**Compact elliptical cross trainer for the home**

**Who and why**
- Adults in flats and small houses who want to exercise legs and arms together, standing, without running noise or jolts.
- Full-size trainers fill a room. This one should live in a corner.

**What it must do**
- Carry a 120 kg user standing on one pedal (1,180 N).
- Move every part of the foot at least 150 mm up and down and 150 mm fore and aft.
- Offer moving grips for the arms and a still grip that reads the pulse. Each takes a 300 N push or pull.
- Let the user change the load while treading: 40 W or less to 150 W or more at 60 turns a minute.
- Show time, speed, distance and pulse without a mains lead. Two AAA cells last 40 hours of use.
- Hold a 74 mm bicycle bottle.

**Limits**
- Working room, with moving parts at their furthest: 1.2 m long, 0.85 m wide, 1.75 m high.
- Mass: 40 kg at most, for two people on a staircase.
- For moving house: no higher than 1.2 m, using two hand tools and unplugging no cable.
- Dry indoor use, half an hour a day for five years, with no service to the load control.

**Safety**
- EN ISO 20957 parts 1 and 9, home class.
- Moving parts in reach of a hand pass each other and fixed parts at 25 mm or more.

**Business**
- 20,000 a year.
- Factory cost: €140 or less.
- The maker is a mid-sized fitness equipment factory. It has electronics, rubber, foundry, spring, forging, extrusion and moulding suppliers, and does machining, tube and sheet work, joining, finishing and assembly itself or nearby.

# The design

**Fitting a step into 1.2 m**

I start with the user, because the user sets the length. The heels go back and the grips go forward whatever drives them. In my layout the rearmost heel and the foremost grip are 1,035 mm apart. A crank behind the heels would add its own circle, 254 mm, and take the trainer to about 1,290 mm. So the crank goes in front, under the handles, and the pedals overhang behind.

Each pedal arm hangs on a crank pin at its front and rests on a roller further back. With a level rail, only the arm's tilt would lift the foot. The arm tilts through 34°, and the pedal's toe end is about 112 mm behind the roller, so the toe would rise some 65 mm. I slope the rails at 40°. With 127 mm cranks the roller then travels 254 mm, and the pedal rises about 170 mm at the toe end and 210 mm in the middle. Fore and aft it moves about 190 mm or more. The cranks stand opposite each other, so the falling pedal lifts the other and no return spring is needed. The straight rail runs 46 mm past the roller's top position. A sleeve under the rail keeps the arm from lifting off, with 1.4 mm to spare at its tightest.

**One heavy foot**

The worst load is 1,180 N at the heel end of a pedal, 391 mm behind the roller. The arm is 30 x 30 x 3 tube with a section modulus of about 2,410 mm³, so it sees 1,180 x 391 / 2,410 = 191 MPa there. At the vent hole in its shin, 367 N·m acts on some 1,650 mm³, which is 222 MPa. A 2 mm wall would save 0.6 kg an arm but run at about 260 MPa beside welds. I keep 3 mm, in S355.

Taking moments about the pin, the crank receives up to 1.36 kN, 138 mm from the middle of the machine. The shaft's bearings are 62 mm apart, so the nearer right-hand one carries 1.36 x 176 / 62 = 3.9 kN, and up to 0.3 kN more because the foot stands 18 mm outside the arm. A 6005 has a static rating of about 6.5 kN. Where the crank grips its 17 mm taper square, bending gives about 107 MPa, and 172 N·m of torque adds about 163 MPa of shear. Together that is some 300 MPa, too close to yield for structural steel. The shaft is 42CrMo4 and nothing is welded to it: the pulley's flange is pressed on a knurl, and the cranks are drawn up their tapers by nuts. The cranks are drop forged, which at 40,000 a year gives boss, arm and eye in one piece.

A foot on the pedal's outer edge, 90 mm outside the arm, sizes the crank pins. It puts up to 1,180 x 90 = 106 N·m more on them, which alone would bring a Ø16 pin to 264 MPa, past the yield of soft cold-heading steel. So the pins are Ø20 and S355. The arm's 1.36 kN, 33 mm out from the crank, adds up to 45 N·m, and they see (106,000 + 45,000) / 785 = 192 MPa. Their bushes sit in a hub of 38 mm tube, and an M10 nut with a 30 mm washer holds the arm on. The same 151 N·m twists the crank. An arm tapering to 22 mm at the eye would see about 217 MPa of shear, and S355 yields at some 205. Mine is 30 mm wide all along and sees 155 MPa, or some 280 MPa together with its bending. The shaft's square then reaches about 370 MPa, half the yield of quenched and tempered 42CrMo4, and the nearer bearing 3.9 + 1.7 = 5.6 kN.

The frame is a weldment of stock tube: a flat base that curls up in front, two sloping stays, two round rails and a leaning post. At this volume, tube needs only sawing, bending and notching, and it keeps tooling money for the covers. Saddles, lugs and brackets are pressings. The bearing housing is welded into the post before it is bored, so its own welds can't pull the seats out of line.

**Keeping it turning, and loading it**

A flywheel on the crank shaft would turn at 60 rpm and store almost nothing. A ribbed belt from a 184 mm pulley to a 35 mm hub speeds it up 5.3 times, to 315 rpm. The iron wheel has a 6 mm web and a heavier rim, about 0.18 kg·m², so it holds ½ x 0.18 x 33² = 98 J. At 100 W a half turn of the cranks takes 50 J, so the wheel carries them past their dead points.

A felt pad would be the cheapest brake, but it wears and needs resetting. I bond a 2 mm aluminium band on the rim and swing five magnets towards it, 1.5 mm away at full load. A motor to move them would drain two AAA cells, so a knob with eight clicks pulls a Bowden cable. Ferrite magnets suit the cost aim, and the rim has room for their bulk. I estimate 30 to 170 W at 60 rpm. Belt tension is set by sliding the axle 4 mm either way. The brake's bracket has parallel slots, so the brake follows and its gap is reset with a shim.

**Arms, still grip and mast**

Both swing arms rock on one Ø16 axle. A flat link ties the foot of each to its pedal arm near the roller, and never comes nearer than 39° to straight, so it cannot lock. With 300 N on a grip, 668 mm above the axle, the 32 x 1.8 tube sees 200 N·m, or 164 MPa. The upper handles bolt on over a thick spigot, so they come off for moving.

The still grip is a bent loop of 22 mm tube on a rectangular mast. The mast hinges at its foot and one M8 screw locks it upright. A 300 N pull at the pulse pads, 613 mm above the hinge, puts 300 x 613 / 27 = 6.8 kN on that screw, well inside what an M8 holds. Folded back 75° the mast rests on a steel stop. The cables run through it, 12 mm in front of the hinge, so they need about 16 mm of slack.

The bottle cage sits on two M5 screws at the usual 64 mm pitch. The console, with its cells, board and wire tablet rest, is one closed unit with three plugs inside the mast.

**Covers, plastics and bought parts**

Covers are ABS mouldings of 2.5 mm wall, split on the middle plane. Pedals are ribbed PP, with steel sleeves so that their bolts don't clamp plastic. Rollers are nylon, hollowed to the rail. Bearings, bronze bushes, belt, magnets, knob, plugs and screws are bought.

**Putting it together**

Frame first, then crank bearings, shaft and pulley. The brake goes on the post, then flywheel and belt; the belt is tensioned. The lower guards close round the wheel. The mast follows with its knob, and the cable is hooked up and the gap set while the drive is still open. Then come covers, stabilisers, cranks, pedal arms, pedals, fixed bar, swing arms, cage and console.

**Against the brief**

- 120 kg on one pedal: missed with the foot at the pedal's outer edge, otherwise to be tested. The sections worked above stay below yield, the pins at 192 MPa and the cranks at some 280 MPa with the foot at the pedal's outer edge; the welds and the crank pins need a load test. The pedal itself doesn't hold a foot there yet. Beside the arm its steel plate is flat, 34 x 3 mm, and yields at 51 x 355 = 18 N·m, while the foot puts 1,180 x 75 = 88 N·m on it, and the ribbed PP can't carry the rest. Both pedal bolts need a plate whose lips run up to the arm and are welded to it; with some 700 mm³ it would see about 125 MPa.
- Foot travel: met, about 170 mm up and down at the worst place and 190 mm fore and aft, where 150 mm is asked.
- 300 N on the grips: to be tested. The swing arm and the lock screw have a margin; the fixed bar is weakest at its screw holes. If one leg takes the whole pull, 300 x 271 = 81 N·m acts on some 300 mm³ at the upper one, about 270 MPa against a yield of 355.
- Load range: to be tested; 30 to 170 W is an estimate.
- Readings and 40 hours on two cells: to be tested. It needs a draw under about 20 mA.
- Bottle: met, the cage is bent for 74 mm.
- Working room: met, 1.04 x 0.75 x 1.55 m in the 1.2 x 0.85 x 1.75 m allowed.
- Mass: missed, 45.4 kg. Shaft, arms, base tube and an 8.4 kg flywheel take the excess, and I put strength first. At least 5.4 kg must come out, plus what the wider frame, finger guards, closed windows and pedal plates add. The flywheel can spare about 2 kg, as a half turn at 150 W takes 75 of its 98 J, though it then runs less evenly; the rest must come from lightly stressed tube, and how much that can give has to be worked out.
- Moving height: met, about 1.04 m of at most 1.2 m with the mast folded and the handles off, using a hex key and a spanner. The cable slack is to be tested.
- Five years without service to the load control: to be tested. Nothing rubs on the wheel.
- Half an hour a day for five years: not shown for the rest. At 60 rpm that is some 3.3 million turns, each loading both arms, while my sums are for one standing load. Fatigue of the arms at their vent holes and roller welds, and of cranks, pins and shaft, has to be worked out before release.
- Running noise and jolts: to be tested, with belt, rollers and linkage under load.
- EN ISO 20957: to be tested.
- 25 mm gaps: missed. Each crank passes skirt and pedal arm at 18 mm, and is closer still at its pin; rollers and keepers also run close to their rails. Opening the crank's two gaps to 25 mm would set the feet 27 mm further apart than their present 312 mm. That must be done: the width grows to only 0.78 m, but shaft, bearings, cranks and pins have to be worked out again for the longer reach, with the foot at the pedal's outer edge. Pins, rollers, keepers and the links, which pass the swing arms at 7 mm, need finger guards. The flywheel lies open in the windows of its covers and runs 4 mm from their lips, so the windows must be closed.
- Cost: not costed; parts, labour and tooling have to be priced against the €140 before release. Stock tube, ferrite magnets, the cable control and a cell-powered console serve it.

Some smaller trade-offs. The feet are plain caps and do not level. The tip of a moving grip swings about 550 mm, which is a lot; a hand 180 mm lower moves 439 mm. The cover and console halves meet on plain butt seams, and the pulse plates are flat blanks held by glue.

The model that follows doesn't have these yet, and all three hold up its release:
- pedal plates under both bolts, with lips welded to the arm
- wider-set arms, with finger guards and closed flywheel windows
- mass down to 40 kg

design.py (build123d, millimetres) builds the pieces and their assembly, and ends with product, the parts list, where each made piece names the folder of its shop programs. Part 1 of 3:

FILE: design.py
"""Elliptical cross trainer: front crank, pedal arms that roll on sloping rails, belt-driven flywheel, magnetic brake."""
from functools import cache
from math import acos, atan2, cos, degrees, hypot, radians, sin, sqrt, tan

from build123d import *

# The user faces +y. Side-view places are (y, z); a piece that lies in the side view has its own z along x.


def polar(r, angle):
    return Vector(r * cos(radians(angle)), r * sin(radians(angle)))


def axes(origin, angle):
    """Places given along and across a slanted line."""
    return lambda along, across=0: origin + polar(along, angle) + polar(across, angle + 90)


SIDES = (-1, 1)  # left, right

# Stock: (d, wall) or (w, h, wall, corner radius)
BASE_TUBE, SQUARE_TUBE, POST_TUBE, MAST_TUBE, OVAL_TUBE = (30, 80, 2, 3), (30, 30, 3, 5), (70, 30, 2, 4), (20, 50, 2, 4), (70, 40, 1.5, 20)
ROUND_TUBE, RAIL_TUBE, HUB_TUBE, ARM_HUB_TUBE, COLLAR_TUBE, SPIGOT_TUBE = (32, 1.8), (32, 2.5), (32, 5.3), (38, 6.3), (38, 2.8), (28, 5)
STAY_TUBE, HOUSING_TUBE, BAR_TUBE, REST_ROD, CAGE_WIRE = (30, 30, 1.5, 3), (56, 5), (22, 2), (8, 0), (5, 0)
SPACER_TUBE, SHAFT_TUBE, KEEPER_TUBE, PIVOT_TUBE, CARRIER_BAR = (14, 1.9), (30, 2.3), (12, 1.9), (14, 2.8), (4, 24, 0, 0)
SHEET, MID_SHEET, THICK_SHEET, PILOT, COPE_START, SLEEVE_HOLE = 3, 4, 5, 3.4, 8, 12.2
PRESS_FIT, SLIP_FIT, WELD_FIT = 0.01, 0.03, 0.3  # on the diameter

# Feet
FRONT_Y, REAR_Y, FOOT_Z, FOOT_HALF = 77, -650, 38, 292
FOOT_BOLTS = [(s * x, y) for s in SIDES for x, y in ((60, -8), (84, 4))]
SADDLE_HALF, SADDLE_BACK, SADDLE_LIP = 112, 24, 16
CAP_X, CAP_LENGTH, CAP_HALF, CAP_TOP, CAP_SCREW, CAP_WALL, CAP_DRAFT = 230, 80, 39, 63, 30, 3, 0.6

# Frame
STUB, STUB_LENGTH, DRAIN_AT = Vector(-402, 39), 126, 110
BASE_START, CURL_Y, CURL_R, CURL_ANGLE, CURL_RISE = -619, -12, 126, 104, 184
STAY_X, STAY_ANGLE, STAY_LENGTH, STAY_SCREWS, BRACE_AT = 55, 35, 640, (204, 328, 574), 106
RAIL_X, RAIL_ANGLE, RAIL_SLOPE, RAIL_FRONT, RAIL_HOLES = 138, 40, 422, 84, (37, 378)
CRANK, POST_ANGLE, POST_TOP = Vector(68, 501), 116, 191
stay, rail, post = axes(STUB, STAY_ANGLE), axes(STUB, RAIL_ANGLE), axes(CRANK, POST_ANGLE)
CURL_CORNER = Vector(CURL_Y + CURL_R * tan(radians(CURL_ANGLE / 2)), STUB.Y)
HEAD = CURL_CORNER + polar(CURL_CORNER.X - CURL_Y + CURL_RISE, CURL_ANGLE)
POST_MITRE = POST_ANGLE - CURL_ANGLE
POST_FOOT = ((CRANK - HEAD).dot(polar(1, CURL_ANGLE)) - THICK_SHEET) / cos(radians(POST_MITRE))
PIVOT, CROSS_HALF = post(POST_TOP), 99
POST_SCREW, SENSOR_AT, SENSOR_SCREW_X, LEAD_HOLE_AT, LEAD_HOLE = (150, -12), 46, -6, 82, 16
BEARINGS_X, SEAT_D, SEAT_DEPTH, SNAP_RING = (-44, 30), 47, 12, (52.7, 1.1, 3.2)  # 6005 NR bearings, whose snap rings lie on the housing's ends
HOUSING_X = (BEARINGS_X[0] + SNAP_RING[2], BEARINGS_X[1] - SNAP_RING[2])
GUARD_FOOT = (30, -122)

FLY_ALONG, FLY_ABOVE, FLY_R, FLY_RIM, FLY_HALF, FLY_WEB = 326, 75, 200, 8, 13, 6
BAND_T, BAND_HALF, BOND = 2, 15, 0.1  # aluminium band on the rim, which carries the brake's eddy currents
FLY, HUB_HALF, HUB_R, HUB_BORE = stay(FLY_ALONG, FLY_ABOVE), 34, 21, 20
FLY_BOSS, FLY_HOLES, FLY_SINK = (62, 8), (180, 8, 6), 11  # holes too small for a finger, countersunk
BELT_X, BELT_RIBS, RIB_PITCH, GROOVE_DEPTH, GROOVE_FLOOR, PULLEY_R, SMALL_R = 26, 6, 2.34, 2, 0.5, 92, 17.5  # PJ ribbed belt
SMALL_FROM, PULLEY_WEB, PULLEY_BOLTS_R, MAGNET_R, FLANGE_X, FLANGE_R = 18, 3, 38, 62, 31, 45.8
LUG_X, LUG_HALF, LUG_EYE, AXLE_HALF, AXLE_THREAD, TAKE_UP = 41, 19, 13, 70, 18, 4  # axle and brake slide by TAKE_UP each way
SHAFT_D, SHAFT_FREE, SHAFT_KNURL, SHAFT_COLLAR, SHAFT_NECK, SHAFT_END = 25, 24.8, 29, 32, 22, 103
SHAFT_SQUARE, SQUARE_TAPER, SQUARE_FROM, SQUARE_END, RUN_OUT = 16, 2, 68, 88, 7  # taper square, across its small end
KNURL_END = FLANGE_X + THICK_SHEET
CLIP_GROOVE, CLIP_T = (23.9, 1.3), 1.2  # DIN 471 ring for 25

# Brake
GAP, MAGNET_T, MAGNET_FROM, MAGNET_ARC, MAGNETS, BRAKE_SWING, KNOB_TURN = 1.5, 10, 20, 8, 5, 4, 270
MAGNET_FACE = FLY_R + BOND + BAND_T + GAP
CARRIER_R, BRACKET_X, PIVOT_LENGTH = MAGNET_FACE + MAGNET_T + CARRIER_BAR[0] / 2, -16, 30
BRAKE_SCREWS = [post(-72, 8), post(52, 14)]
MAGNET_TO = MAGNET_FROM + MAGNETS * MAGNET_ARC
BRAKE_PIVOT = axes(FLY, MAGNET_FROM)(CARRIER_R, -20)
TAIL, TAIL_ANGLE = axes(FLY, MAGNET_TO)(CARRIER_R, 10), 132
tail = axes(TAIL, TAIL_ANGLE)
STOP_AT, CABLE_AT, SEAT_OFF, SPRING_D, SPRING_WIRE, SPRING_FREE, SPRING_COILS = 15, 33, 34, 14, 1.2, 48, 9

# Cranks, pedal arms and pedals; an arm's places count from its crank pin
THROW, CRANK_POSE, CRANK_FACE = 127, 126, 105
PIN_D, PIN_EYE, PIN_COLLAR, PIN_THREAD, ARM_HUB = 20, 12, 26, 15, 36  # the crank pin
HANDLE_AXLE_D = 16
CRANK_BACK, NUT_SEAT, NUT_WELL = 71, 91, 25  # the crank's boss, with its nut sunk in; its arm runs midway between skirt and pedal arm
BUSH_WALL, BUSH_FLANGE, BUSH_LENGTH, BUSH_PLAY, END_PLAY = 3, 3, 13, 0.05, 0.4  # ISO 2795 flanged bushes
JOURNAL = PIN_D - 0.04
KNEE, HEEL, TAIL_SLOPE, TAIL_LENGTH, ARM_HOLE = Vector(-182, -88), Vector(-275, -387), 1, 308, 105
ROLLER, ROLLER_R, ROLLER_HALF, ROLLER_LIP, KEEPER_ANGLE, KEEPER_OFF = Vector(-229, -373), 25, 13, 10.5, -35, 68
BEARING_D, BEARING_W = 26, 8  # 6000 bearings
FLY_SEAT, ROLLER_SEAT, AXLE_R = BEARING_D - PRESS_FIT, BEARING_D - 0.09, (10 - SLIP_FIT) / 2
SPINDLE_HEX, SPINDLE_HEAD, SPINDLE_SHANK, SPINDLE_THREAD = 17, 18, 53, 17
PEDAL_AT, PEDAL_PITCH, DECK, TOE_WALL = 271, 154, 16, 51
PEDAL_TOE, PEDAL_HEEL, PEDAL_IN, PEDAL_OUT, PEDAL_FLOOR, PEDAL_WELL = 205, -74, 54, -90, 4, 21
PLATE_HALF, PLATE_IN, PLATE_OUT = 21, 15, 68

# Swing arms and handles; places count from the axle
SWING_X, SWING_OFF, SWING_KNEE, SWING_ANGLE, SWING_LEG, SWING_TOP = 207, -28, -167, -53, 255, 18
SWING_FOOT = Vector(SWING_OFF, SWING_KNEE) + polar(SWING_LEG, SWING_ANGLE)
HUB_FROM, HUB_TO, COLLAR_HALF, SPIGOT, SPLICE_BOLTS, NECK = 105.7, 233, 14, (-20, 120), (46, 86), 9
NECK_CORNER, NECK_SINK = 1.5, 14  # square holes in the handle and countersinks in the spigot, for the necks of ISO 8678 M8 bolts
HANDLE_AXLE_END, D_WASHER, D_FLAT = HUB_TO + BUSH_FLANGE + 0.2 + THICK_SHEET, 28, 6
LINK, LINK_EYE, LINK_BUSH, SHOULDER, SHOULDER_THREAD, BOSS_D = 288, 14.2, 3.2, 16, 10, 14
LINK_X = RAIL_X + SQUARE_TUBE[1] / 2 + SHEET + SPINDLE_HEAD + SHOULDER / 2

# Mast and what it carries
MAST_Y, MAST_FOOT, LOCK_Z, FORK_TOP, EAR_SCREW, FORK_HALF = 4, 699, 726, 744, Vector(7, 687), 25.4
FORK_OUT, NUT_PLATE, MAST_FOLD = FORK_HALF + MID_SHEET, (40, 20, 10), 75
MAST_FRONT, MAST_REAR = MAST_Y + MAST_TUBE[0] / 2, MAST_Y - MAST_TUBE[0] / 2
HINGE, HINGE_HOLE, FOLD_STOP = Vector(MAST_REAR - 2, MAST_FOOT), 8.2, (35, 36)  # the hinge lies behind the foot, so the cables pass in front of it
CABLE_X, CABLE_Z, CABLE_SLANT, PLUG_Z, PLUG_PITCH, PLUG_LENGTH = 12, 1083, 30, 1128, 10, 24  # cable entry and in-line plugs
CAGE_Z, CAGE_PITCH, KNOB_Z, KNOB_D, KNOB_BOX = 845, 64, 1096, 54, (62, 52)  # 64: bicycle bottle cage
BAR_X, BAR_Y, BAR_Z, BAR_BOLTS, BAR_END, GUSSET_Z = 50, 20, 1021, (-20, 20), 38, 28
PAD_AT, PAD_TOP, PAD_LEAD, PAD_PLATE = 202, 17, 20, (48, 8.5, 0.5)
CONSOLE, CONSOLE_TILT, CONSOLE_HALF, SEAM, CONSOLE_TOP, SHELL = (0, 14, 1186), 30, (65, 42), 10, 27, 2
MOUNT_X, MOUNT_Y, REST_X, REST_TOP = 34, -12, 54, 136
CASE_SCREWS = [(s * REST_X, y) for s in SIDES for y in (-28, 24)]
BOARD, BOARD_Z, BOARD_T, BOARD_Y = (88, 64), 15.5, 1.6, -2  # the console's inside
BOARD_SCREWS = [(x, y) for x in (-39, 39) for y in (-29, 25)]
DISPLAY_Y, BUTTON_Y, CELL_Y, DOOR, DOOR_SCREW, LENS = 6, -24, 16, (76, 29), 32.5, (96, 40, 0.5)
HOLDER, CELL_PITCH = (53, 24.6, 13), 11.2  # Keystone 2468
SWITCH_HEIGHT, SWITCH_TRAVEL = 5, 0.3
BUTTON_FLOAT = 0.5  # under the lid, so that the button can't hold the switch down
BUTTON_BRIM = (1, CONSOLE_TOP - SHELL - BUTTON_FLOAT - BOARD_Z - BOARD_T - SWITCH_HEIGHT)
MAST_TOP = CONSOLE[2] - (CONSOLE[1] - MAST_Y) * tan(radians(CONSOLE_TILT)) - SHEET / cos(radians(CONSOLE_TILT))

# Covers
WALL, RING_R, RING_HALF, WINDOW_R, GUARD_R, COVER_EDGE = 2.5, 226, 21, 199, 232, -17
BODY_HALF, BLADE_HALF, SKIRT_HALF, COLLAR_R, COLLAR_Y = 44, 53, 75, 41, -14
JOIN_SCREW = Vector(-42, 559)
RING_SCREWS, GUARD_SCREWS = [FLY + polar(215, a) for a in (105, 195)], [FLY + polar(218, a) for a in (255, 335)]

# Centre lines of bent pieces: (x, y, z, bend radius)
RAIL_KNEE = polar(RAIL_SLOPE, RAIL_ANGLE)
BASE_ROUTE = [(BASE_START, STUB.Y, 0, 0), (*CURL_CORNER, CURL_R), (*HEAD, 0)]
ARM_ROUTE = [(*KNEE.normalized() * COPE_START, 0), (*KNEE, 240), (*HEEL, 95), (*HEEL - polar(TAIL_LENGTH, TAIL_SLOPE), 0)]
SWING_ROUTE = [(SWING_OFF, SWING_TOP, 0, 0), (SWING_OFF, SWING_KNEE, 0, 150), (*SWING_FOOT + polar(17, SWING_ANGLE), 0)]
CARRIER_ROUTE = [(*BRAKE_PIVOT + polar(PIVOT_TUBE[0] / 2, MAGNET_FROM + 90), 0),
                 (*FLY + polar(CARRIER_R / cos(radians(MAGNETS * MAGNET_ARC / 2)), (MAGNET_FROM + MAGNET_TO) / 2), CARRIER_R), (*TAIL, 12), (*tail(42), 0)]
BAR_HALF = [(BAR_X, BAR_Y, BAR_Z - BAR_END, 0), (BAR_X, BAR_Y, 1090, 45), (174, -83, 1143, 50)]
BAR_APEX = (0, 260, 1734, 90)
BAR_ROUTE = [*BAR_HALF, BAR_APEX, *[(-x, y, z, r) for x, y, z, r in BAR_HALF[::-1]]]
REST_ROUTE = [(REST_X, 14, SEAM, 0), (REST_X, REST_TOP, SEAM, 16), (-REST_X, REST_TOP, SEAM, 16), (-REST_X, 14, SEAM, 0)]
CAGE_HALF = [(9, 0, 1, 0), (9, 0, -50, 8), (28, -72, -50, 8), (39, -56, 34, 10), (17, -80, 50, 20)]  # for a 74 mm bicycle bottle
CAGE_ROUTE = [*CAGE_HALF, *[(-x, y, z, r) for x, y, z, r in CAGE_HALF[:0:-1]], (-9, 0, 99, 8.5), (9, 0, 99, 8.5), (9, 0, 2, 0)]


def rail_route(hand):
    front = RAIL_FRONT - STUB.X
    return [(*polar(COPE_START, RAIL_ANGLE), 0, 0), (*RAIL_KNEE, 80), (front, RAIL_KNEE.Y, 0, 64), (front, RAIL_KNEE.Y, -hand * (RAIL_X - BASE_TUBE[1] / 2), 0)]


def handle_route(hand):
    return [(SWING_OFF, 24, 0, 0), (SWING_OFF, 184, 0, 150), (-138, 353, hand * 134, 150), (-219, 846, hand * 154, 0)]


# ---- Features that many pieces share
BOTTOM = (Align.CENTER, Align.CENTER, Align.MIN)
CUT = Mode.SUBTRACT


def section(size):
    """Sketches a stock section."""
    for inset, mode in ((0, Mode.ADD), (size[1 if len(size) == 2 else 2], CUT)):
        if mode == CUT and not inset:
            return
        if len(size) == 2:
            Circle(size[0] / 2 - inset, mode=mode)
        elif not size[3]:
            Rectangle(*size[:2])
        elif 2 * size[3] == size[1]:
            SlotOverall(size[0] - 2 * inset, size[1] - 2 * inset, mode=mode)
        else:
            RectangleRounded(size[0] - 2 * inset, size[1] - 2 * inset, size[3] - inset, mode=mode)


def straight(size, start, end, plane=Plane.XY):
    with BuildPart() as tube:
        with BuildSketch(plane.offset(start)):
            section(size)
        extrude(amount=end - start)
    return tube.part


def bent(size, route):
    points = [Vector(p[:3]) for p in route]
    heading = (points[1] - points[0]).normalized()
    toward = heading.cross(points[2] - points[1]).cross(heading)
    with BuildPart() as tube:
        with BuildLine():
            FilletPolyline(*points, radius=[p[3] for p in route[1:-1]])
        with BuildSketch(Plane(points[0], toward, heading)):
            section(size)
        sweep()
    return tube.part


def bore(at, along, d, depth):
    """A round hole from a point."""
    add(Solid.make_cylinder(d / 2, depth, Plane(at, z_dir=along)), mode=CUT)


def drilled(body, holes):
    """holes: where each starts, its way, diameter and depth."""
    with BuildPart() as part:
        add(body)
        for hole in holes:
            bore(*hole)
    return part.part


def inset(points, by):
    """The corners of an anticlockwise polygon, moved in."""
    points = [Vector(*p[:2]) for p in points]
    normals = [(b - a).normalized().rotate(Axis.Z, 90) for a, b in zip(points, points[1:] + points[:1])]
    return [p + (m + n) * (by / (1 + m.dot(n))) for p, m, n in zip(points, normals[-1:] + normals, normals)]


def outline(corners, by=0):
    """The face inside anticlockwise corners (x, y, radius), moved in."""
    points = inset(corners, by)
    face = Face(Wire.make_polygon(points))
    for a, p, b, corner in zip(points[-1:] + points, points, points[1:] + points[:1], corners):
        if corner[2]:
            radius = corner[2] - by if (p - a).cross(b - p).Z > 0 else corner[2] + by
            face = face.fillet_2d(max(radius, 0.5), [face.vertices().sort_by_distance(p)[0]])
    return face


def corner(point, radius=0):
    return (point.X, point.Y, radius)


def oblong(x0, y0, x1, y1, radius):
    return [(x0, y0, radius), (x1, y0, radius), (x1, y1, radius), (x0, y1, radius)]


def tier(corners, levels, wall=0):
    """A drafted body through levels (inset, height); with a wall, the room inside it."""
    if wall:
        inner = inset([(999, levels[0][1]), (999, levels[-1][1]), *levels[::-1]], wall)[:1:-1]
        levels = [(inner[0].X, levels[0][1] - 1), *[(p.X, p.Y) for p in inner[1:]]]
    return Solid.make_loft([Pos(0, 0, z) * outline(corners, by).outer_wire() for by, z in levels], ruled=True)


def turned(profile):
    """A body of revolution about z through (radius, z)."""
    return Solid.revolve(Face(Wire.make_polygon([(r, 0, z) for r, z in profile])), 360, Axis.Z)


def peg(at, d, start, end, draft=1):
    """A drafted boss or core pin, d across at its tip (the end)."""
    return Pos(*tuple(at)[:2]) * turned([(0, start), (d / 2 + abs(end - start) * tan(radians(draft)), start), (d / 2, end), (0, end)])


def blank(corners, t, holes=()):
    with BuildPart() as plate:
        with BuildSketch():
            add(outline(corners))
            for x, y, d in holes:
                with Locations((x, y)):
                    Circle(d / 2, mode=CUT)
        extrude(amount=t)
    return plate.part


def flange(start, end, t, radius, shape):
    """Folds a flange up from the edge start-end, which has the blank on its left. shape: its length, or its corners."""
    start, end = Vector(start), Vector(end)
    along, up = (end - start).normalized(), Vector(0, 0, t)
    out, width, centre = along.cross(Vector(0, 0, 1)), (end - start).length, start + (0, 0, t + radius)
    if not isinstance(shape, list):
        shape = [(0, 0, 0), (width, 0, 0), (width, shape, 4), (0, shape, 4)]
    add(Solid.revolve(Face(Wire.make_polygon([start, end, end + up, start + up])), 90, Axis(centre, -along)))
    add(Solid.extrude(Plane(centre + out * radius, along, out) * outline(shape), out * t))


def ring(d, hole, height):
    return straight((d, (d - hole) / 2), 0, height)


def handed(part, hand, plane=Plane.XY):
    return part if hand > 0 else part.mirror(plane)


# ---- Feet
STABILISER_HOLES = [*[((x, y, 20), (0, 0, -1), d, depth) for x, y in FOOT_BOLTS for d, depth in ((SLEEVE_HOLE, 5), (9, 40))],
                    *[((s * (CAP_X + CAP_SCREW + 0.2), 0, -20), (0, 0, 1), PILOT, 5) for s in SIDES]]
CAP_HOLES = [((0, 0, CAP_SCREW), (0, 1, 0), 9, 6), ((0, 0, CAP_SCREW), (0, 1, 0), 4.5, 20)]


def make_stabiliser():
    return drilled(straight(OVAL_TUBE, -FOOT_HALF, FOOT_HALF, Plane.YZ), STABILISER_HOLES)


def make_foot_sleeve():  # keeps a foot screw from crushing the stabiliser
    return straight(KEEPER_TUBE, 0, OVAL_TUBE[1] - OVAL_TUBE[2])


def cap_form(front):
    """A foot cap's outside: x across the tube, y up, z outward. A front cap's toe is bevelled, for tipping the trainer."""
    toe = [(CAP_HALF - 15, 0, 3), (CAP_HALF, 24, 3)] if front else [(CAP_HALF, 0, 3)]
    with BuildPart() as form:
        add(tier([(-CAP_HALF, 0, 3), *toe, (CAP_HALF, CAP_TOP, 24), (-CAP_HALF, CAP_TOP, 24)], [(0, 0), (CAP_LENGTH * tan(radians(CAP_DRAFT)), CAP_LENGTH)]))
        with BuildSketch(Plane((0, CAP_TOP + 1.2, 0), (1, 0, 0), (0, 1, 0.012))):
            Ellipse(15, 56)
        extrude(amount=-3)
        split(bisect_by=Plane.XY)
        split(bisect_by=Plane((0, 32, CAP_LENGTH), z_dir=(0, 1, 3)), keep=Keep.BOTTOM)
    return form.part


def foot_cap(front):
    """Sole and socket floor have the same draft, so the cap sits tilted by it with both lying flat."""
    (w, h), depth = OVAL_TUBE[:2], CAP_LENGTH - CAP_WALL
    taper = depth * tan(radians(CAP_DRAFT))
    pocket = oblong(11, 3, 35.5, FOOT_Z, 1)
    toe = [(11, 3, 1), (22.3, 3, 1), (35.5, 24.5, 1), *pocket[2:]] if front else pocket
    with BuildPart() as rooms:
        for z, play in ((0, 2 * taper), (depth, 0)):
            with BuildSketch(Plane((0, FOOT_Z + taper, z))):
                SlotOverall(w + play, h + play)
        loft()
        for corners in (toe, oblong(-8, 3, 8, 15.3, 1), [(-x, y, r) for x, y, r in pocket[::-1]]):
            add(tier(corners, [(0, 0), (taper, depth)]))
        split(bisect_by=Plane((0, 32, CAP_LENGTH - 3.2), z_dir=(0, 1, 3)), keep=Keep.BOTTOM)
    with BuildPart() as cap:
        add(cap_form(front))
        add(rooms.part, mode=CUT)
    return cap.part


def make_rear_cap():
    return drilled(foot_cap(False), CAP_HOLES)


def make_front_cap(hand):
    return drilled(handed(foot_cap(True), hand, Plane.YZ), CAP_HOLES)

def make_saddle():
    edge = (OVAL_TUBE[0] - OVAL_TUBE[1]) / 2
    with BuildPart() as saddle:
        add(blank([(-SADDLE_HALF, -SADDLE_BACK, 8), (SADDLE_HALF, -SADDLE_BACK, 8), (SADDLE_HALF, edge, 0), (-SADDLE_HALF, edge, 0)], SHEET, [(x, y, 9) for x, y in FOOT_BOLTS]))
        flange((SADDLE_HALF, edge), (-SADDLE_HALF, edge), SHEET, OVAL_TUBE[3], SADDLE_LIP)
    return saddle.part


# ---- Frame
BASE_HOLES = [((GUARD_FOOT[1], STUB.Y + BASE_TUBE[0] / 2, s * GUARD_FOOT[0]), (0, -1, 0), PILOT, 5) for s in SIDES]
STUB_HOLES = [((16, 0, DRAIN_AT), (-1, 0, 0), 5, 5)]
STAY_HOLES = [((along, 0, 15), (0, 0, -1), PILOT, 5) for along in STAY_SCREWS]
RAIL_VENTS = [(rail(along, 16) - STUB, polar(1, RAIL_ANGLE - 90), 5, 6) for along in RAIL_HOLES]
POST_HOLES = [*[((*POST_SCREW, s * 15), (0, 0, -s), PILOT, 5) for s in SIDES], *[((at - CRANK).rotate(Axis.Z, -POST_ANGLE) - (0, 0, 15), (0, 0, 1), 7, 5) for at in BRAKE_SCREWS],
              ((SENSOR_AT, POST_TUBE[0] / 2, SENSOR_SCREW_X), (0, -1, 0), PILOT, 5), ((LEAD_HOLE_AT, POST_TUBE[0] / 2, 0), (0, -1, 0), LEAD_HOLE, 5)]


def fork_holes(at, d):
    return [((s * FORK_OUT, at.Y - LOCK_Z, MAST_FRONT + MID_SHEET - at.X), (-s, 0, 0), d, MID_SHEET) for s in SIDES]

def saddle_seats():
    """What the two saddles take out of the base tube."""
    w, h, _, r = OVAL_TUBE
    top, reach = FOOT_Z + h / 2 + SHEET, w / 2 + SHEET
    return [[(REAR_Y, 0, 0), (REAR_Y + reach, 0, 0), (REAR_Y + reach, top, r + SHEET), (REAR_Y, top, 0)],
            [(FRONT_Y - reach, 0, 0), (FRONT_Y + reach, 0, 0), (FRONT_Y + reach, top, 0), (FRONT_Y - reach, top, r + SHEET)]]


def make_base_tube():
    with BuildPart() as tube:
        add(bent(BASE_TUBE, BASE_ROUTE))
        for seat in saddle_seats():
            extrude(outline(seat), BASE_TUBE[1], both=True, mode=CUT)
    return drilled(tube.part, BASE_HOLES)


def make_stub():
    return drilled(straight(ROUND_TUBE, 0, STUB_LENGTH), STUB_HOLES)


def make_stay():
    with BuildPart() as tube:
        add(straight(STAY_TUBE, COPE_START, STAY_LENGTH, Plane.YZ))
        Cylinder(ROUND_TUBE[0] / 2, 40, mode=CUT)
    return drilled(tube.part, STAY_HOLES)


def make_stay_brace():
    return straight(STAY_TUBE, -BASE_TUBE[1] / 2, BASE_TUBE[1] / 2)


def make_rail(hand):
    with BuildPart() as tube:
        add(bent(RAIL_TUBE, rail_route(hand)))
        Cylinder(ROUND_TUBE[0] / 2, 40, mode=CUT)
    return drilled(tube.part, RAIL_VENTS)


def make_head_plate():  # its lips carry the post's foot back to the stays
    half, back, lip, front = BASE_TUBE[1] / 2, 16, 24, 97
    fold = half - 2 * THICK_SHEET
    with BuildPart() as plate:
        add(blank([(-back, -half, 3), (back, -half, 3), (back, -fold, 3), (front, -fold, 0), (front, fold, 0), (back, fold, 3), (back, half, 3), (-back, half, 3)], THICK_SHEET, [(0, 0, 8)]))
        flange((lip, -fold), (front, -fold), THICK_SHEET, THICK_SHEET, 18)
        flange((front, fold), (lip, fold), THICK_SHEET, THICK_SHEET, 18)
    return plate.part


def make_post():
    with BuildPart() as tube:
        add(straight(POST_TUBE, -POST_FOOT - 10, POST_TOP, Plane.YZ))
        split(bisect_by=Plane((-POST_FOOT, 0, 0), z_dir=polar(1, -POST_MITRE)))
        Cylinder((HOUSING_TUBE[0] + WELD_FIT) / 2, 40, mode=CUT)
        bore((POST_TOP, 0, 20), (0, 0, -1), HUB_TUBE[0], 40)
    return drilled(tube.part, POST_HOLES)


def make_bearing_housing():
    with BuildPart() as tube:
        add(straight(HOUSING_TUBE, *HOUSING_X))
        Hole((SEAT_D - PRESS_FIT) / 2)
    return tube.part


def bush_seats(low, high, d):
    return [((0, 0, end), (0, 0, way), d + 2 * BUSH_WALL, BUSH_LENGTH + 1) for end, way in ((low, 1), (high, -1))]


def hub(low, high, size=HUB_TUBE, d=HANDLE_AXLE_D):
    return drilled(straight(size, low, high), bush_seats(low, high, d))


def make_cross_tube():
    return hub(-CROSS_HALF, CROSS_HALF)


def make_nut_plate():  # stiffens the fork's web
    w, h, t = NUT_PLATE
    return drilled(straight((h, t, 0, 0), -w / 2, w / 2, Plane.YZ), [((0, 0, t / 2), (0, 0, -1), 8, t)])


def make_mast_fork():
    """x across the mast, y up from the lock screw, z rearward; its cheeks stand on the cross tube."""
    half, low, high, foot = FORK_HALF - MID_SHEET, MAST_FOOT - LOCK_Z, FORK_TOP - LOCK_Z, -48
    cheek = [(low, 0, 0), (high, 0, 0), (high, 3, 2), (8, 17, 5), (-20, 30, 10), (-34, 37, 3), (foot, 37, 0), (foot, -4, 4), (low - 6, -4, 2), (low - 6, 2.5, 2), (low, 2.5, 2)]
    with BuildPart() as fork:
        add(blank(oblong(-half, low, half, high, 0), MID_SHEET, [(0, 0, 9)]))
        flange((half, low), (half, high), MID_SHEET, MID_SHEET, [(u - low, v, r) for u, v, r in cheek])
        flange((-half, high), (-half, low), MID_SHEET, MID_SHEET, [(high - u, v, r) for u, v, r in cheek[::-1]])
    return drilled(fork.part, fork_holes(PIVOT, HUB_TUBE[0]) + fork_holes(HINGE, HINGE_HOLE) + fork_holes(EAR_SCREW, 4))


def make_fold_stop():  # stands on the cross tube, and carries the folded mast
    high, wide = FOLD_STOP
    return blank(oblong(-wide / 2, -high, wide / 2, 0, 2), MID_SHEET)


def make_axle_lug():
    axle = FLY_ABOVE - STAY_TUBE[0] / 2
    top = axle + 16
    with BuildPart() as lug:
        add(blank(oblong(0, -LUG_HALF, top, LUG_HALF, 0), SHEET))
        with BuildSketch(), Locations((axle, 0)):
            SlotOverall(10.5 + 2 * TAKE_UP, 10.5, rotation=90)
        extrude(amount=SHEET, mode=CUT)
        flange((0, -LUG_HALF), (top, -LUG_HALF), SHEET, SHEET, 20)
        flange((top, LUG_HALF), (0, LUG_HALF), SHEET, SHEET, 20)
        bore((axle, -30, LUG_EYE), (0, 1, 0), 6.6, 60)
    return lug.part


def make_brake_bracket():  # its slots lie like the axle's, so the whole brake follows when the belt is tensioned
    fold, wide = SHEET - SEAT_OFF, 46
    corners = [corner(BRAKE_PIVOT + (-7, -11), 8), corner(BRAKE_PIVOT + (13, -11), 8), corner(BRAKE_PIVOT + (9, 50), 10),
               *[corner(post(along, across), r) for along, across, r in ((-88, -8, 6), (-56, -8, 6), (-24, 36, 15), (16, 37, 15), (43, -2, 6), (68, -2, 6), (68, 30, 10))],
               corner(tail(-10, fold + 8), 3), corner(tail(0, fold + 8), 3), corner(tail(0, fold)), corner(tail(wide, fold)), corner(tail(wide, -4), 5),
               corner(FLY + polar(MAGNET_FACE + 7, 52), 60), corner(FLY + polar(MAGNET_FACE + 7, 39), 60), corner(FLY + polar(MAGNET_FACE + 3, 24), 60)]
    seat = Plane(tail(0, -SEAT_OFF) + (0, 0, SHEET - BRACKET_X), polar(1, TAIL_ANGLE), polar(1, TAIL_ANGLE - 90))
    with BuildPart() as bracket:
        add(blank(corners, SHEET, [(BRAKE_PIVOT.X, BRAKE_PIVOT.Y, 6.2)]))
        with BuildSketch(), Locations(*BRAKE_SCREWS):
            SlotOverall(5.5 + 2 * TAKE_UP, 5.5, rotation=STAY_ANGLE)
        extrude(amount=SHEET, mode=CUT)
        flange(tail(0, fold), tail(wide, fold), SHEET, SHEET, 23)
        with BuildSketch(seat):
            with Locations((STOP_AT - 1.5, 0)):
                SlotOverall(10, 6)
            with Locations((CABLE_AT, 0)):
                Circle(3.1)
        extrude(amount=SHEET, mode=CUT)
    return bracket.part


def shaft_profile():
    """From the left: ring groove, two bearing seats with a relief between them, knurl and collar for the flange."""
    r, seat, (groove, wide), (left, right) = SHAFT_FREE / 2, (SHAFT_D + PRESS_FIT) / 2, CLIP_GROOVE, BEARINGS_X
    end = [(r, SQUARE_FROM - 12), (SHAFT_NECK / 2, SQUARE_FROM - 8), (SHAFT_NECK / 2, SQUARE_END), (5, SQUARE_END), (5, SHAFT_END - 1), (4, SHAFT_END), (0, SHAFT_END)]
    return [*[(a, -z) for a, z in end[::-1]], (r, left - wide), (groove / 2, left - wide), (groove / 2, left), (seat, left), (seat, left + SEAT_DEPTH), (r, left + SEAT_DEPTH + 2),
            (r, right - SEAT_DEPTH - 2), (seat, right - SEAT_DEPTH), (seat, right), (SHAFT_KNURL / 2, right), (SHAFT_KNURL / 2, KNURL_END),
            (SHAFT_COLLAR / 2, KNURL_END), (SHAFT_COLLAR / 2, KNURL_END + 3), (r, KNURL_END + 6.6), *end]


def square_at(x):
    """The taper square's width, x from the middle."""
    return SHAFT_SQUARE + 2 * (SQUARE_END - x) * tan(radians(SQUARE_TAPER))


def run_out_at(x):
    """How far from the axis the centre of a flat's run-out lies."""
    return square_at(x) / 2 + RUN_OUT / cos(radians(SQUARE_TAPER))


def make_crank_shaft():
    with BuildPart() as shaft:
        add(turned(shaft_profile()))
        with BuildSketch(Plane.XZ):
            for s in SIDES:
                SlotCenterPoint((run_out_at(SQUARE_END), s * SQUARE_END), (run_out_at(SQUARE_FROM), s * SQUARE_FROM), 2 * RUN_OUT)
        flats = extrude(amount=SHAFT_D, both=True, mode=Mode.PRIVATE)
        with PolarLocations(0, 4):
            add(flats, mode=CUT)
    return shaft.part


def make_shaft_spacer():  # backs the inner rings while the shaft is pressed in
    return straight(SHAFT_TUBE, BEARINGS_X[0] + SEAT_DEPTH, BEARINGS_X[1] - SEAT_DEPTH)


PULLEY_BOLTS = [polar(PULLEY_BOLTS_R, 45 + 90 * k) for k in range(4)]


def make_shaft_flange():
    with BuildPart() as disc:
        add(ring(2 * FLANGE_R, SHAFT_KNURL - 0.08, THICK_SHEET))
        with Locations(*PULLEY_BOLTS):
            Hole(2.5)
    return disc.part


def make_pulley():
    """z = 0 is the middle of the web and of the belt's crown. The web clears the bearing housing, and the ribs centre it on the flange."""
    half, web = 8.5, PULLEY_WEB / 2
    rim = [(HOUSING_TUBE[0] / 2 + 2, web), (PULLEY_R - 3.6, web), (PULLEY_R - 3.2, half), (PULLEY_R - 0.15, half)]
    with BuildPart() as pulley:
        add(turned([*rim, (PULLEY_R, 0), *[(r, -z) for r, z in rim[::-1]]]))
        for k in range(8):
            rib = Rot(0, 0, 22.5 + 45 * k) * tier(oblong(FLANGE_R, -1.1, PULLEY_R - 2, 1.1, 0), [(0, 0), (0.15, half - 1)])
            add([rib, rib.mirror(Plane.XY)])
        add(peg((MAGNET_R, 0), 14, 0, -6))
        bore((MAGNET_R, 0, -6), (0, 0, 1), 10.1, 3)
        add([peg(at, 11, 0, FLANGE_X - BELT_X) for at in PULLEY_BOLTS])
        with Locations(*PULLEY_BOLTS):
            Hole(2.75)
    return pulley.part


def flywheel_side(stock=0):
    """One face of the flywheel, from the hub out to the rim."""
    (boss, high), web = FLY_BOSS, FLY_WEB / 2
    return [(HUB_R, high + 3), (HUB_R + 3, high), (boss - 2, high), (boss, web + 3), (boss + 3, web),
            (FLY_R - FLY_RIM - 4, web), (FLY_R - FLY_RIM - 1, web + 3), (FLY_R - FLY_RIM, FLY_HALF), (FLY_R + stock, FLY_HALF)]


def belt_grooves():
    floor = GROOVE_FLOOR / 2
    top = floor + GROOVE_DEPTH * tan(radians(20))
    middles = [BELT_X + (k - (BELT_RIBS - 1) / 2) * RIB_PITCH for k in range(BELT_RIBS)]
    return [(r, z + dz) for z in middles for r, dz in ((SMALL_R, -top), (SMALL_R - GROOVE_DEPTH, -floor), (SMALL_R - GROOVE_DEPTH, floor), (SMALL_R, top))]


def make_flywheel():
    seat, face = HUB_HALF - BEARING_W, flywheel_side()
    inside = [(FLY_SEAT / 2, HUB_HALF), (FLY_SEAT / 2, seat), (HUB_BORE / 2, seat)]
    with BuildPart() as wheel:
        add(turned([*inside, *[(r, -z) for r, z in inside[::-1]], (HUB_R - 0.6, -HUB_HALF), *[(r, -z) for r, z in face], *face[::-1],
                    (HUB_R - 0.15, SMALL_FROM), (SMALL_R, SMALL_FROM), *belt_grooves(), (SMALL_R, HUB_HALF)]))
        with PolarLocations(FLY_HOLES[0], FLY_HOLES[2]):
            r, web = FLY_HOLES[1] / 2, FLY_WEB / 2
            mouth = [(r, web + r - FLY_SINK / 2), (FLY_SINK / 2, web), (0, web)]
            add(turned([*[(a, -z) for a, z in mouth[::-1]], *mouth]), mode=CUT)
    return wheel.part


def make_brake_band():
    return straight((2 * (FLY_R + BOND + BAND_T), BAND_T), -BAND_HALF, BAND_HALF)


def make_flywheel_axle():
    return turned([(0, -AXLE_HALF), (4, -AXLE_HALF), (AXLE_R, 1 - AXLE_HALF), (AXLE_R, AXLE_HALF - 1), (4, AXLE_HALF), (0, AXLE_HALF)])


def make_long_spacer():
    return straight(SPACER_TUBE, 0, 2 * (HUB_HALF - BEARING_W))


def make_axle_spacer():
    return straight(SPACER_TUBE, 0, LUG_X - HUB_HALF)


def make_roller_spacer():
    return straight(SPACER_TUBE, 0, 2 * (ROLLER_HALF - BEARING_W))


CARRIER_HOLES = [(tail(along, CARRIER_BAR[0] / 2), polar(1, TAIL_ANGLE - 90), d, CARRIER_BAR[0]) for along, d in ((STOP_AT, 5.5), (CABLE_AT, 3))]


def make_magnet_carrier():
    return drilled(bent(CARRIER_BAR, CARRIER_ROUTE), CARRIER_HOLES)


def make_pivot_sleeve():
    return straight(PIVOT_TUBE, BRACKET_X + 0.5, BRACKET_X + PIVOT_LENGTH - 0.5)


def make_brake_spring():  # the room that its coils take up
    return ring(SPRING_D, SPRING_D - 2 * SPRING_WIRE, SEAT_OFF - CARRIER_BAR[0] / 2)


# ---- Cranks, pedal arms, pedals
def crank_forging():
    """z = 0 is the parting, in the middle of the arm."""
    half, eye = PIN_EYE / 2, PIN_D / 2 + 7
    with BuildPart() as crank:
        for way, boss in ((1, half), (-1, CRANK_FACE - CRANK_BACK - half)):
            add(turned([(0, 0), (20, 0), (20 - boss * tan(radians(6)), way * boss), (0, way * boss)]))
            add(Pos(THROW, 0) * turned([(0, 0), (eye, 0), (eye - half * tan(radians(7)), way * half), (0, way * half)]))
            add(tier([(0, -15, 0), (THROW, -15, 0), (THROW, 15, 0), (0, 15, 0)], [(0, 0), (0.6, way * 4.7), (2, way * 5.7)]))
    return crank.part


def crank_square(x):
    """The taper hole's width, as the nut draws it tight."""
    return square_at(x) - 2 * PRESS_FIT


def make_crank():
    parting = CRANK_FACE - PIN_EYE / 2
    with BuildPart() as crank:
        add(crank_forging())
        for x in (CRANK_BACK, NUT_SEAT):
            with BuildSketch(Plane.XY.offset(x - parting)):
                Rectangle(crank_square(x), crank_square(x))
        loft(mode=CUT)
        bore((0, 0, NUT_SEAT - parting), (0, 0, 1), NUT_WELL, 20)
        bore((THROW, 0, 10), (0, 0, -1), PIN_D, 20)
    return crank.part


def pin_profile(journal=JOURNAL):
    """z = 0 is the crank's outer face."""
    collar = RAIL_X - ARM_HUB / 2 - BUSH_FLANGE - END_PLAY - CRANK_FACE
    end, r = collar + ARM_HUB + 2 * (BUSH_FLANGE + END_PLAY), PIN_D / 2
    return [(0, -PIN_EYE), (r - 0.5, -PIN_EYE), (r - 0.05, 0.5 - PIN_EYE), (r - 0.05, 0), (PIN_COLLAR / 2, 0), (PIN_COLLAR / 2, collar), (journal / 2, collar),
            (journal / 2, end - 0.5), (r - 0.5, end), (5, end), (5, end + PIN_THREAD - 0.8), (4.2, end + PIN_THREAD), (0, end + PIN_THREAD)]


def make_crank_pin():
    return turned(pin_profile())


def pedal_bolt(k):
    return HEEL - polar(PEDAL_AT - k * PEDAL_PITCH, TAIL_SLOPE)


def arm_holes():
    """Two for the pedal, and a vent in the shin."""
    up, shin = polar(1, TAIL_SLOPE + 90), (KNEE - HEEL).normalized()
    back = shin.rotate(Axis.Z, 90)
    bolts = [(pedal_bolt(k) - up * 15, up, d, depth) for k in (0, 1) for d, depth in ((SLEEVE_HOLE, 5), (9, 30))]
    return [*bolts, (HEEL + shin * ARM_HOLE + back * 15, -back, 13, 5)]


def make_pedal_arm():
    with BuildPart() as arm:
        add(bent(SQUARE_TUBE, ARM_ROUTE))
        Cylinder(ARM_HUB_TUBE[0] / 2, 40, mode=CUT)
    return drilled(arm.part, arm_holes())


def make_arm_sleeve():  # keeps a pedal bolt from crushing the arm
    return straight(KEEPER_TUBE, 0, SQUARE_TUBE[0] - SQUARE_TUBE[2])


def make_pedal_sleeve():  # carries the bolt's tension past the plastic
    return straight(KEEPER_TUBE, 0, PEDAL_FLOOR)


def make_arm_hub():
    return hub(-ARM_HUB / 2, ARM_HUB / 2, ARM_HUB_TUBE, PIN_D)


def make_roller_cheek():
    return blank([(-10, 66, 4), (-26, 70, 4), (-62, 12, 4), (-44, -14, 6), (-14, -24, 10), (15, -18, 8), (18, 10, 20), (14, 38, 10)], SHEET, [(0, 0, 10.3)])


def make_keeper_strap():
    return blank(oblong(-13, -13, KEEPER_OFF + 13, 13, 12), SHEET, [(0, 0, 10.3), (KEEPER_OFF, 0, 8.5)])


def make_keeper_sleeve():
    return straight(KEEPER_TUBE, 0, SQUARE_TUBE[1] + 2 * SHEET)

def make_roller(stock=0):
    groove, lip, seat = RAIL_TUBE[0] / 2 + 0.1, ROLLER_LIP, ROLLER_HALF - BEARING_W
    rim = ROLLER_R + groove - sqrt(groove**2 - lip**2)
    half = [(rim, lip), (rim, ROLLER_HALF), (rim - 3.5, ROLLER_HALF), (ROLLER_R - 3.6, 1.5), (BEARING_D / 2 + 3.3, 1.5), (BEARING_D / 2 + 3, ROLLER_HALF),
            (ROLLER_SEAT / 2 - stock, ROLLER_HALF), (ROLLER_SEAT / 2 - 1.4 * stock, seat), (11.6, seat)]
    with BuildPart() as roller:
        with BuildSketch(Plane.XZ):
            with BuildLine():
                Polyline(*half, (11.5, 0), *[(r, -z) for r, z in half[::-1]])
                ThreePointArc((rim, -lip), (ROLLER_R, 0), (rim, lip))
            make_face()
        revolve()
        for k in range(18):
            rib = Rot(0, 0, 10 + 20 * k) * tier(oblong(BEARING_D / 2 + 2, -1.1, ROLLER_R - 0.3, 1.1, 0), [(0, 0), (0.15, 9.5)])
            add([rib, rib.mirror(Plane.XY)])
    return roller.part


def make_race_washer():
    return ring(15, 10.2, SQUARE_TUBE[1] / 2 - ROLLER_HALF)


def make_roller_spindle():
    with BuildPart() as spindle:
        add(turned([(0, 0), (AXLE_R, 0), (AXLE_R, 1 - SPINDLE_SHANK), (4, -SPINDLE_SHANK), (0, -SPINDLE_SHANK)]))
        with BuildSketch():
            RegularPolygon(SPINDLE_HEX / 2, 6, major_radius=False)
        extrude(amount=SPINDLE_HEAD)
        bore((0, 0, SPINDLE_HEAD), (0, 0, -1), 8, 12)
        bore((0, 0, SPINDLE_HEAD), (0, 0, -1), 6.8, 14.5)
    return spindle.part


PEDAL_PLAN = [(PEDAL_HEEL, PEDAL_OUT, 52), (PEDAL_TOE, PEDAL_OUT, 50), (PEDAL_TOE, PEDAL_IN, 50), (PEDAL_HEEL, PEDAL_IN, 52)]
PEDAL_SEATS = [(0, SHEET), (PEDAL_PITCH, 0)]

@cache
def pedal_form():
    """The right pedal from above: x to the toe, z up from the arm, the origin at the rear bolt."""
    middle, rim = (PEDAL_IN + PEDAL_OUT) / 2, DECK + 2
    tread = outline(PEDAL_PLAN, 13)
    with BuildPart() as form:
        add(tier(PEDAL_PLAN, [(0, 0), (1, TOE_WALL)]))
        add(tier(PEDAL_PLAN, [(4.6, DECK), (3.8, TOE_WALL + 1)]), mode=CUT)
        for low, high, way in ((0, 60, -1), (138, 152, 1)):
            with BuildSketch(Plane.XZ.offset(-middle)):
                add(outline([(PEDAL_HEEL - 5, rim, 0), (low, rim, 12), (high + 2, TOE_WALL + 1, 0), (PEDAL_HEEL - 5, TOE_WALL + 1, 0)]))
            extrude(amount=way * 100, mode=CUT)
        studs = [(x, y) for x in range(PEDAL_HEEL + 6, PEDAL_TOE, 10) for y in range(PEDAL_OUT + 7, PEDAL_IN, 10)
                 if tread.is_inside((x, y, 0)) and not (16 < x < 138 and abs(y - middle) < 32) and all(hypot(x - at, y) > PEDAL_WELL / 2 + 3.5 for at, _ in PEDAL_SEATS)]
        add([peg(at, 4, DECK - 0.5, DECK + 1.5, 20) for at in studs])
        add([tier(oblong(x - 1.5, middle - 28, x + 1.5, middle + 28, 0), [(0, DECK - 0.5), (0.7, DECK + 1.5)]) for x in range(20, 138, 6)])
        for x, z in PEDAL_SEATS:
            add(peg((x, 0), PEDAL_WELL, DECK + 2, z + PEDAL_FLOOR), mode=CUT)
            bore((x, 0, z + PEDAL_FLOOR), (0, 0, -1), SLEEVE_HOLE, PEDAL_FLOOR)
    return form.part


@cache
def right_pedal():
    under = DECK - 3  # ribbed underside
    with BuildPart() as room:
        add(tier(PEDAL_PLAN, [(3, -1), (3.4, under)]))
        ribs = [oblong(x - 1, -99, x + 1, 99, 0) for x in range(-44, PEDAL_TOE - 10, 22)] + [oblong(-99, y - 1, 250, y + 1, 0) for y in (-66, -44, -22, 0, 22)]
        add([tier(rib, [(0.15, -1), (-0.15, DECK)]) for rib in ribs], mode=CUT)
        add([peg((x, 0), PEDAL_WELL + 5, DECK, -1) for x, _ in PEDAL_SEATS], mode=CUT)
    with BuildPart() as pedal:
        add(pedal_form())
        add(room.part, mode=CUT)
        add(tier(oblong(-PLATE_HALF - 7, -PLATE_OUT - 1, PLATE_HALF + 7, PLATE_IN + 1, 0), [(0, -1), (0.1, SHEET)]), mode=CUT)
    return pedal.part


def make_pedal(hand):
    return handed(right_pedal(), hand, Plane.XZ)


def make_pedal_plate():
    """x outward from the arm, z downward."""
    lip, half = 21, PLATE_HALF
    with BuildPart() as plate:
        add(blank([(-PLATE_IN, 4 - half, 4), (lip, 4 - half, 2), (lip, -half, 0), (PLATE_OUT, -half, 0), (PLATE_OUT, half, 0), (lip, half, 0), (lip, half - 4, 2), (-PLATE_IN, half - 4, 4)], SHEET, [(0, 0, 9)]))
        flange((lip, -half), (PLATE_OUT, -half), SHEET, SHEET, 16)
        flange((PLATE_OUT, half), (lip, half), SHEET, SHEET, 16)
    return plate.part


# ---- Swing arms, links, handles
SWING_HOLES = [(SWING_FOOT + (0, 0, ROUND_TUBE[0] / 2), (0, 0, -1), BOSS_D, ROUND_TUBE[0])]
BOSS_LENGTH = SWING_X + ROUND_TUBE[0] / 2 - LINK_X - SHOULDER / 2


def make_swing_tube():
    return drilled(bent(ROUND_TUBE, SWING_ROUTE), SWING_HOLES)


def make_swing_hub():
    with BuildPart() as tube:
        add(hub(HUB_FROM - SWING_X, HUB_TO - SWING_X))
        bore((SWING_OFF, -20, 0), (0, 1, 0), COLLAR_TUBE[0], 40)
    return tube.part


def make_swing_collar():
    return straight(COLLAR_TUBE, -COLLAR_HALF, COLLAR_HALF)


SPIGOT_HOLES = [((-SPIGOT_TUBE[0] / 2, 0, z), (1, 0, 0), NECK, SPIGOT_TUBE[0]) for z in SPLICE_BOLTS]


def make_spigot():
    with BuildPart() as tube:
        add(drilled(Rot(0, 0, 90) * straight(SPIGOT_TUBE, *SPIGOT), SPIGOT_HOLES))
        add([Solid.make_cone(NECK_SINK / 2, NECK / 2, (NECK_SINK - NECK) / 2, Plane(at, z_dir=way)) for at, way, _, _ in SPIGOT_HOLES], mode=CUT)
    return tube.part


def make_link_boss():
    return drilled(straight((BOSS_D, 0), 0, BOSS_LENGTH), [((0, 0, 0), (0, 0, 1), 8, 16), ((0, 0, 0), (0, 0, 1), 6.8, BOSS_LENGTH)])


HANDLE_HOLES = [((SWING_OFF - ROUND_TUBE[0] / 2, y, 0), (1, 0, 0), NECK, ROUND_TUBE[0]) for y in SPLICE_BOLTS]


def make_handle(hand):
    with BuildPart() as tube:
        add(drilled(bent(ROUND_TUBE, handle_route(hand)), HANDLE_HOLES))
        with BuildSketch(Plane.YZ.offset(SWING_OFF)), Locations(*[(y, 0) for y in SPLICE_BOLTS]):
            RectangleRounded(NECK, NECK, NECK_CORNER)
        extrude(amount=-ROUND_TUBE[0], mode=CUT)
    return tube.part


def make_handle_axle():
    with BuildPart() as axle:
        add(straight((HANDLE_AXLE_D, 0), -HANDLE_AXLE_END + 0.2, HANDLE_AXLE_END - 0.2))
        for s in SIDES:
            bore((0, 0, s * HANDLE_AXLE_END), (0, 0, -s), 8, 18)
            bore((0, 0, s * HANDLE_AXLE_END), (0, 0, -s), 6.8, 22)
            with Locations((D_FLAT + 5, 0, s * HANDLE_AXLE_END)):
                Box(10, 20, 2 * THICK_SHEET, mode=CUT)
    return axle.part


def make_d_washer():  # keyed to the axle, so the hub can't loosen the screw
    with BuildPart() as washer:
        with BuildSketch():
            Circle(HANDLE_AXLE_D / 2 + 0.1)
            split(bisect_by=Plane.YZ.offset(D_FLAT + 0.1), keep=Keep.BOTTOM)
        hole = extrude(amount=THICK_SHEET, mode=Mode.PRIVATE)
        Cylinder(D_WASHER / 2, THICK_SHEET, align=BOTTOM)
        add(hole, mode=CUT)
    return washer.part


def make_link():
    return blank(oblong(-14.5, -14.5, LINK + 14.5, 14.5, 14), MID_SHEET, [(0, 0, LINK_EYE), (LINK, 0, LINK_EYE)])


def make_link_bush():
    """z = 0 is the flange's back; two meet in each eye."""
    spigot, depth = LINK_EYE / 2 - 0.1, MID_SHEET / 2 - 0.2
    return turned([(5.1, LINK_BUSH), (5.1, -depth), (spigot, -depth), (spigot, 0), (14.95, 0), (14.85, LINK_BUSH)])


def make_link_bolt():
    with BuildPart() as bolt:
        add(turned([(0, 5), (5, 5), (8.5, 2.5), (8.5, 0), (5, 0), (5, -SHOULDER), (4, -SHOULDER), (4, 0.7 - SHOULDER - SHOULDER_THREAD), (3.3, -SHOULDER - SHOULDER_THREAD), (0, -SHOULDER - SHOULDER_THREAD)]))
        with BuildSketch(Plane.XY.offset(5)):
            RegularPolygon(3, 6, major_radius=False)
        extrude(amount=-3.5, mode=CUT)
    return bolt.part


# ---- Mast, fixed bar, bottle cage
def mast_holes():
    rear, through = (0, 1, 0), MAST_TUBE[0]
    return [((0, -10, LOCK_Z), rear, SLEEVE_HOLE, 5), ((0, -10, LOCK_Z), rear, 9, through),
            ((0, 10, KNOB_Z), (0, -1, 0), 11, 5), ((0, -10, KNOB_Z), rear, 5.5, 5), ((CABLE_X, -10, CABLE_Z), rear, 16, 5),
            *[((0, -10, CAGE_Z + s * CAGE_PITCH / 2), rear, 7, 5) for s in SIDES], ((0, 10, BAR_Z), (0, -1, 0), 12, 5)]


HINGE_SEAT = ((-FORK_HALF, HINGE.X - MAST_Y, HINGE.Y), (1, 0, 0), PIVOT_TUBE[0], 2 * FORK_HALF)


def make_mast():
    with BuildPart() as tube:
        add(straight(MAST_TUBE, MAST_FOOT, MAST_TOP + 10, Plane((0, 0, 0), (0, 1, 0), (0, 0, 1))))
        split(bisect_by=Plane((0, 0, MAST_TOP), z_dir=Vector(0, 0, 1).rotate(Axis.X, CONSOLE_TILT)), keep=Keep.BOTTOM)
    return drilled(tube.part, [HINGE_SEAT, *mast_holes()])


def make_hinge_sleeve():  # the hinge nut draws the fork's cheeks tight on its ends
    return straight(PIVOT_TUBE, 0.1 - FORK_HALF, FORK_HALF - 0.1)


def make_mast_sleeve():  # keeps the lock screw from crushing the mast
    return straight(KEEPER_TUBE, 0, MAST_TUBE[0] - MAST_TUBE[2])


def make_console_plate():
    return blank(oblong(-44, -30, 44, 4, 6), SHEET, [(-MOUNT_X, MOUNT_Y, 5.5), (MOUNT_X, MOUNT_Y, 5.5), (0, MOUNT_Y, 16)])


BAR_REACH = BAR_X - MAST_TUBE[1] / 2
BAR_BRACKET_HOLES = [((BAR_REACH, y, 0), (0, 0, 1), 8.5, 7) for y in BAR_BOLTS]


def make_bar_bracket(holes=BAR_BRACKET_HOLES):
    half = 37
    with BuildPart() as bracket:
        add(blank([(0, -half, 1.5), (BAR_REACH, -half, 0), (BAR_REACH, half, 0), (0, half, 1.5)], SHEET))
        flange((BAR_REACH, -half), (BAR_REACH, half), SHEET, BAR_TUBE[0] / 2, 8)
    return drilled(bracket.part, holes)


def make_bar_gusset():  # wraps the mast's front and backs both brackets
    back, mast, bar = BAR_Y - BAR_TUBE[0] / 2, MAST_TUBE[1] / 2 + 0.2, BAR_X - BAR_TUBE[0] / 2 - 0.6
    half = [(mast, MAST_FRONT, 3), (mast, back, 1), (bar + 3, back, 1), (bar + 3, back + 3, 2), (bar, back + 8, 4), (bar, MAST_FRONT + 14, 8)]
    return blank([*half, *[(-x, y, r) for x, y, r in half[::-1]]], MID_SHEET)


def pad_plane(s):
    """Where a pulse pad sits: x up the bar, z toward the user."""
    low, apex = Vector(s * BAR_HALF[2][0], *BAR_HALF[2][1:3]), Vector(BAR_APEX[:3])
    up = (apex - low).normalized()
    return Plane(low + up * PAD_AT, up, Vector(1, 0, 0).cross(up))
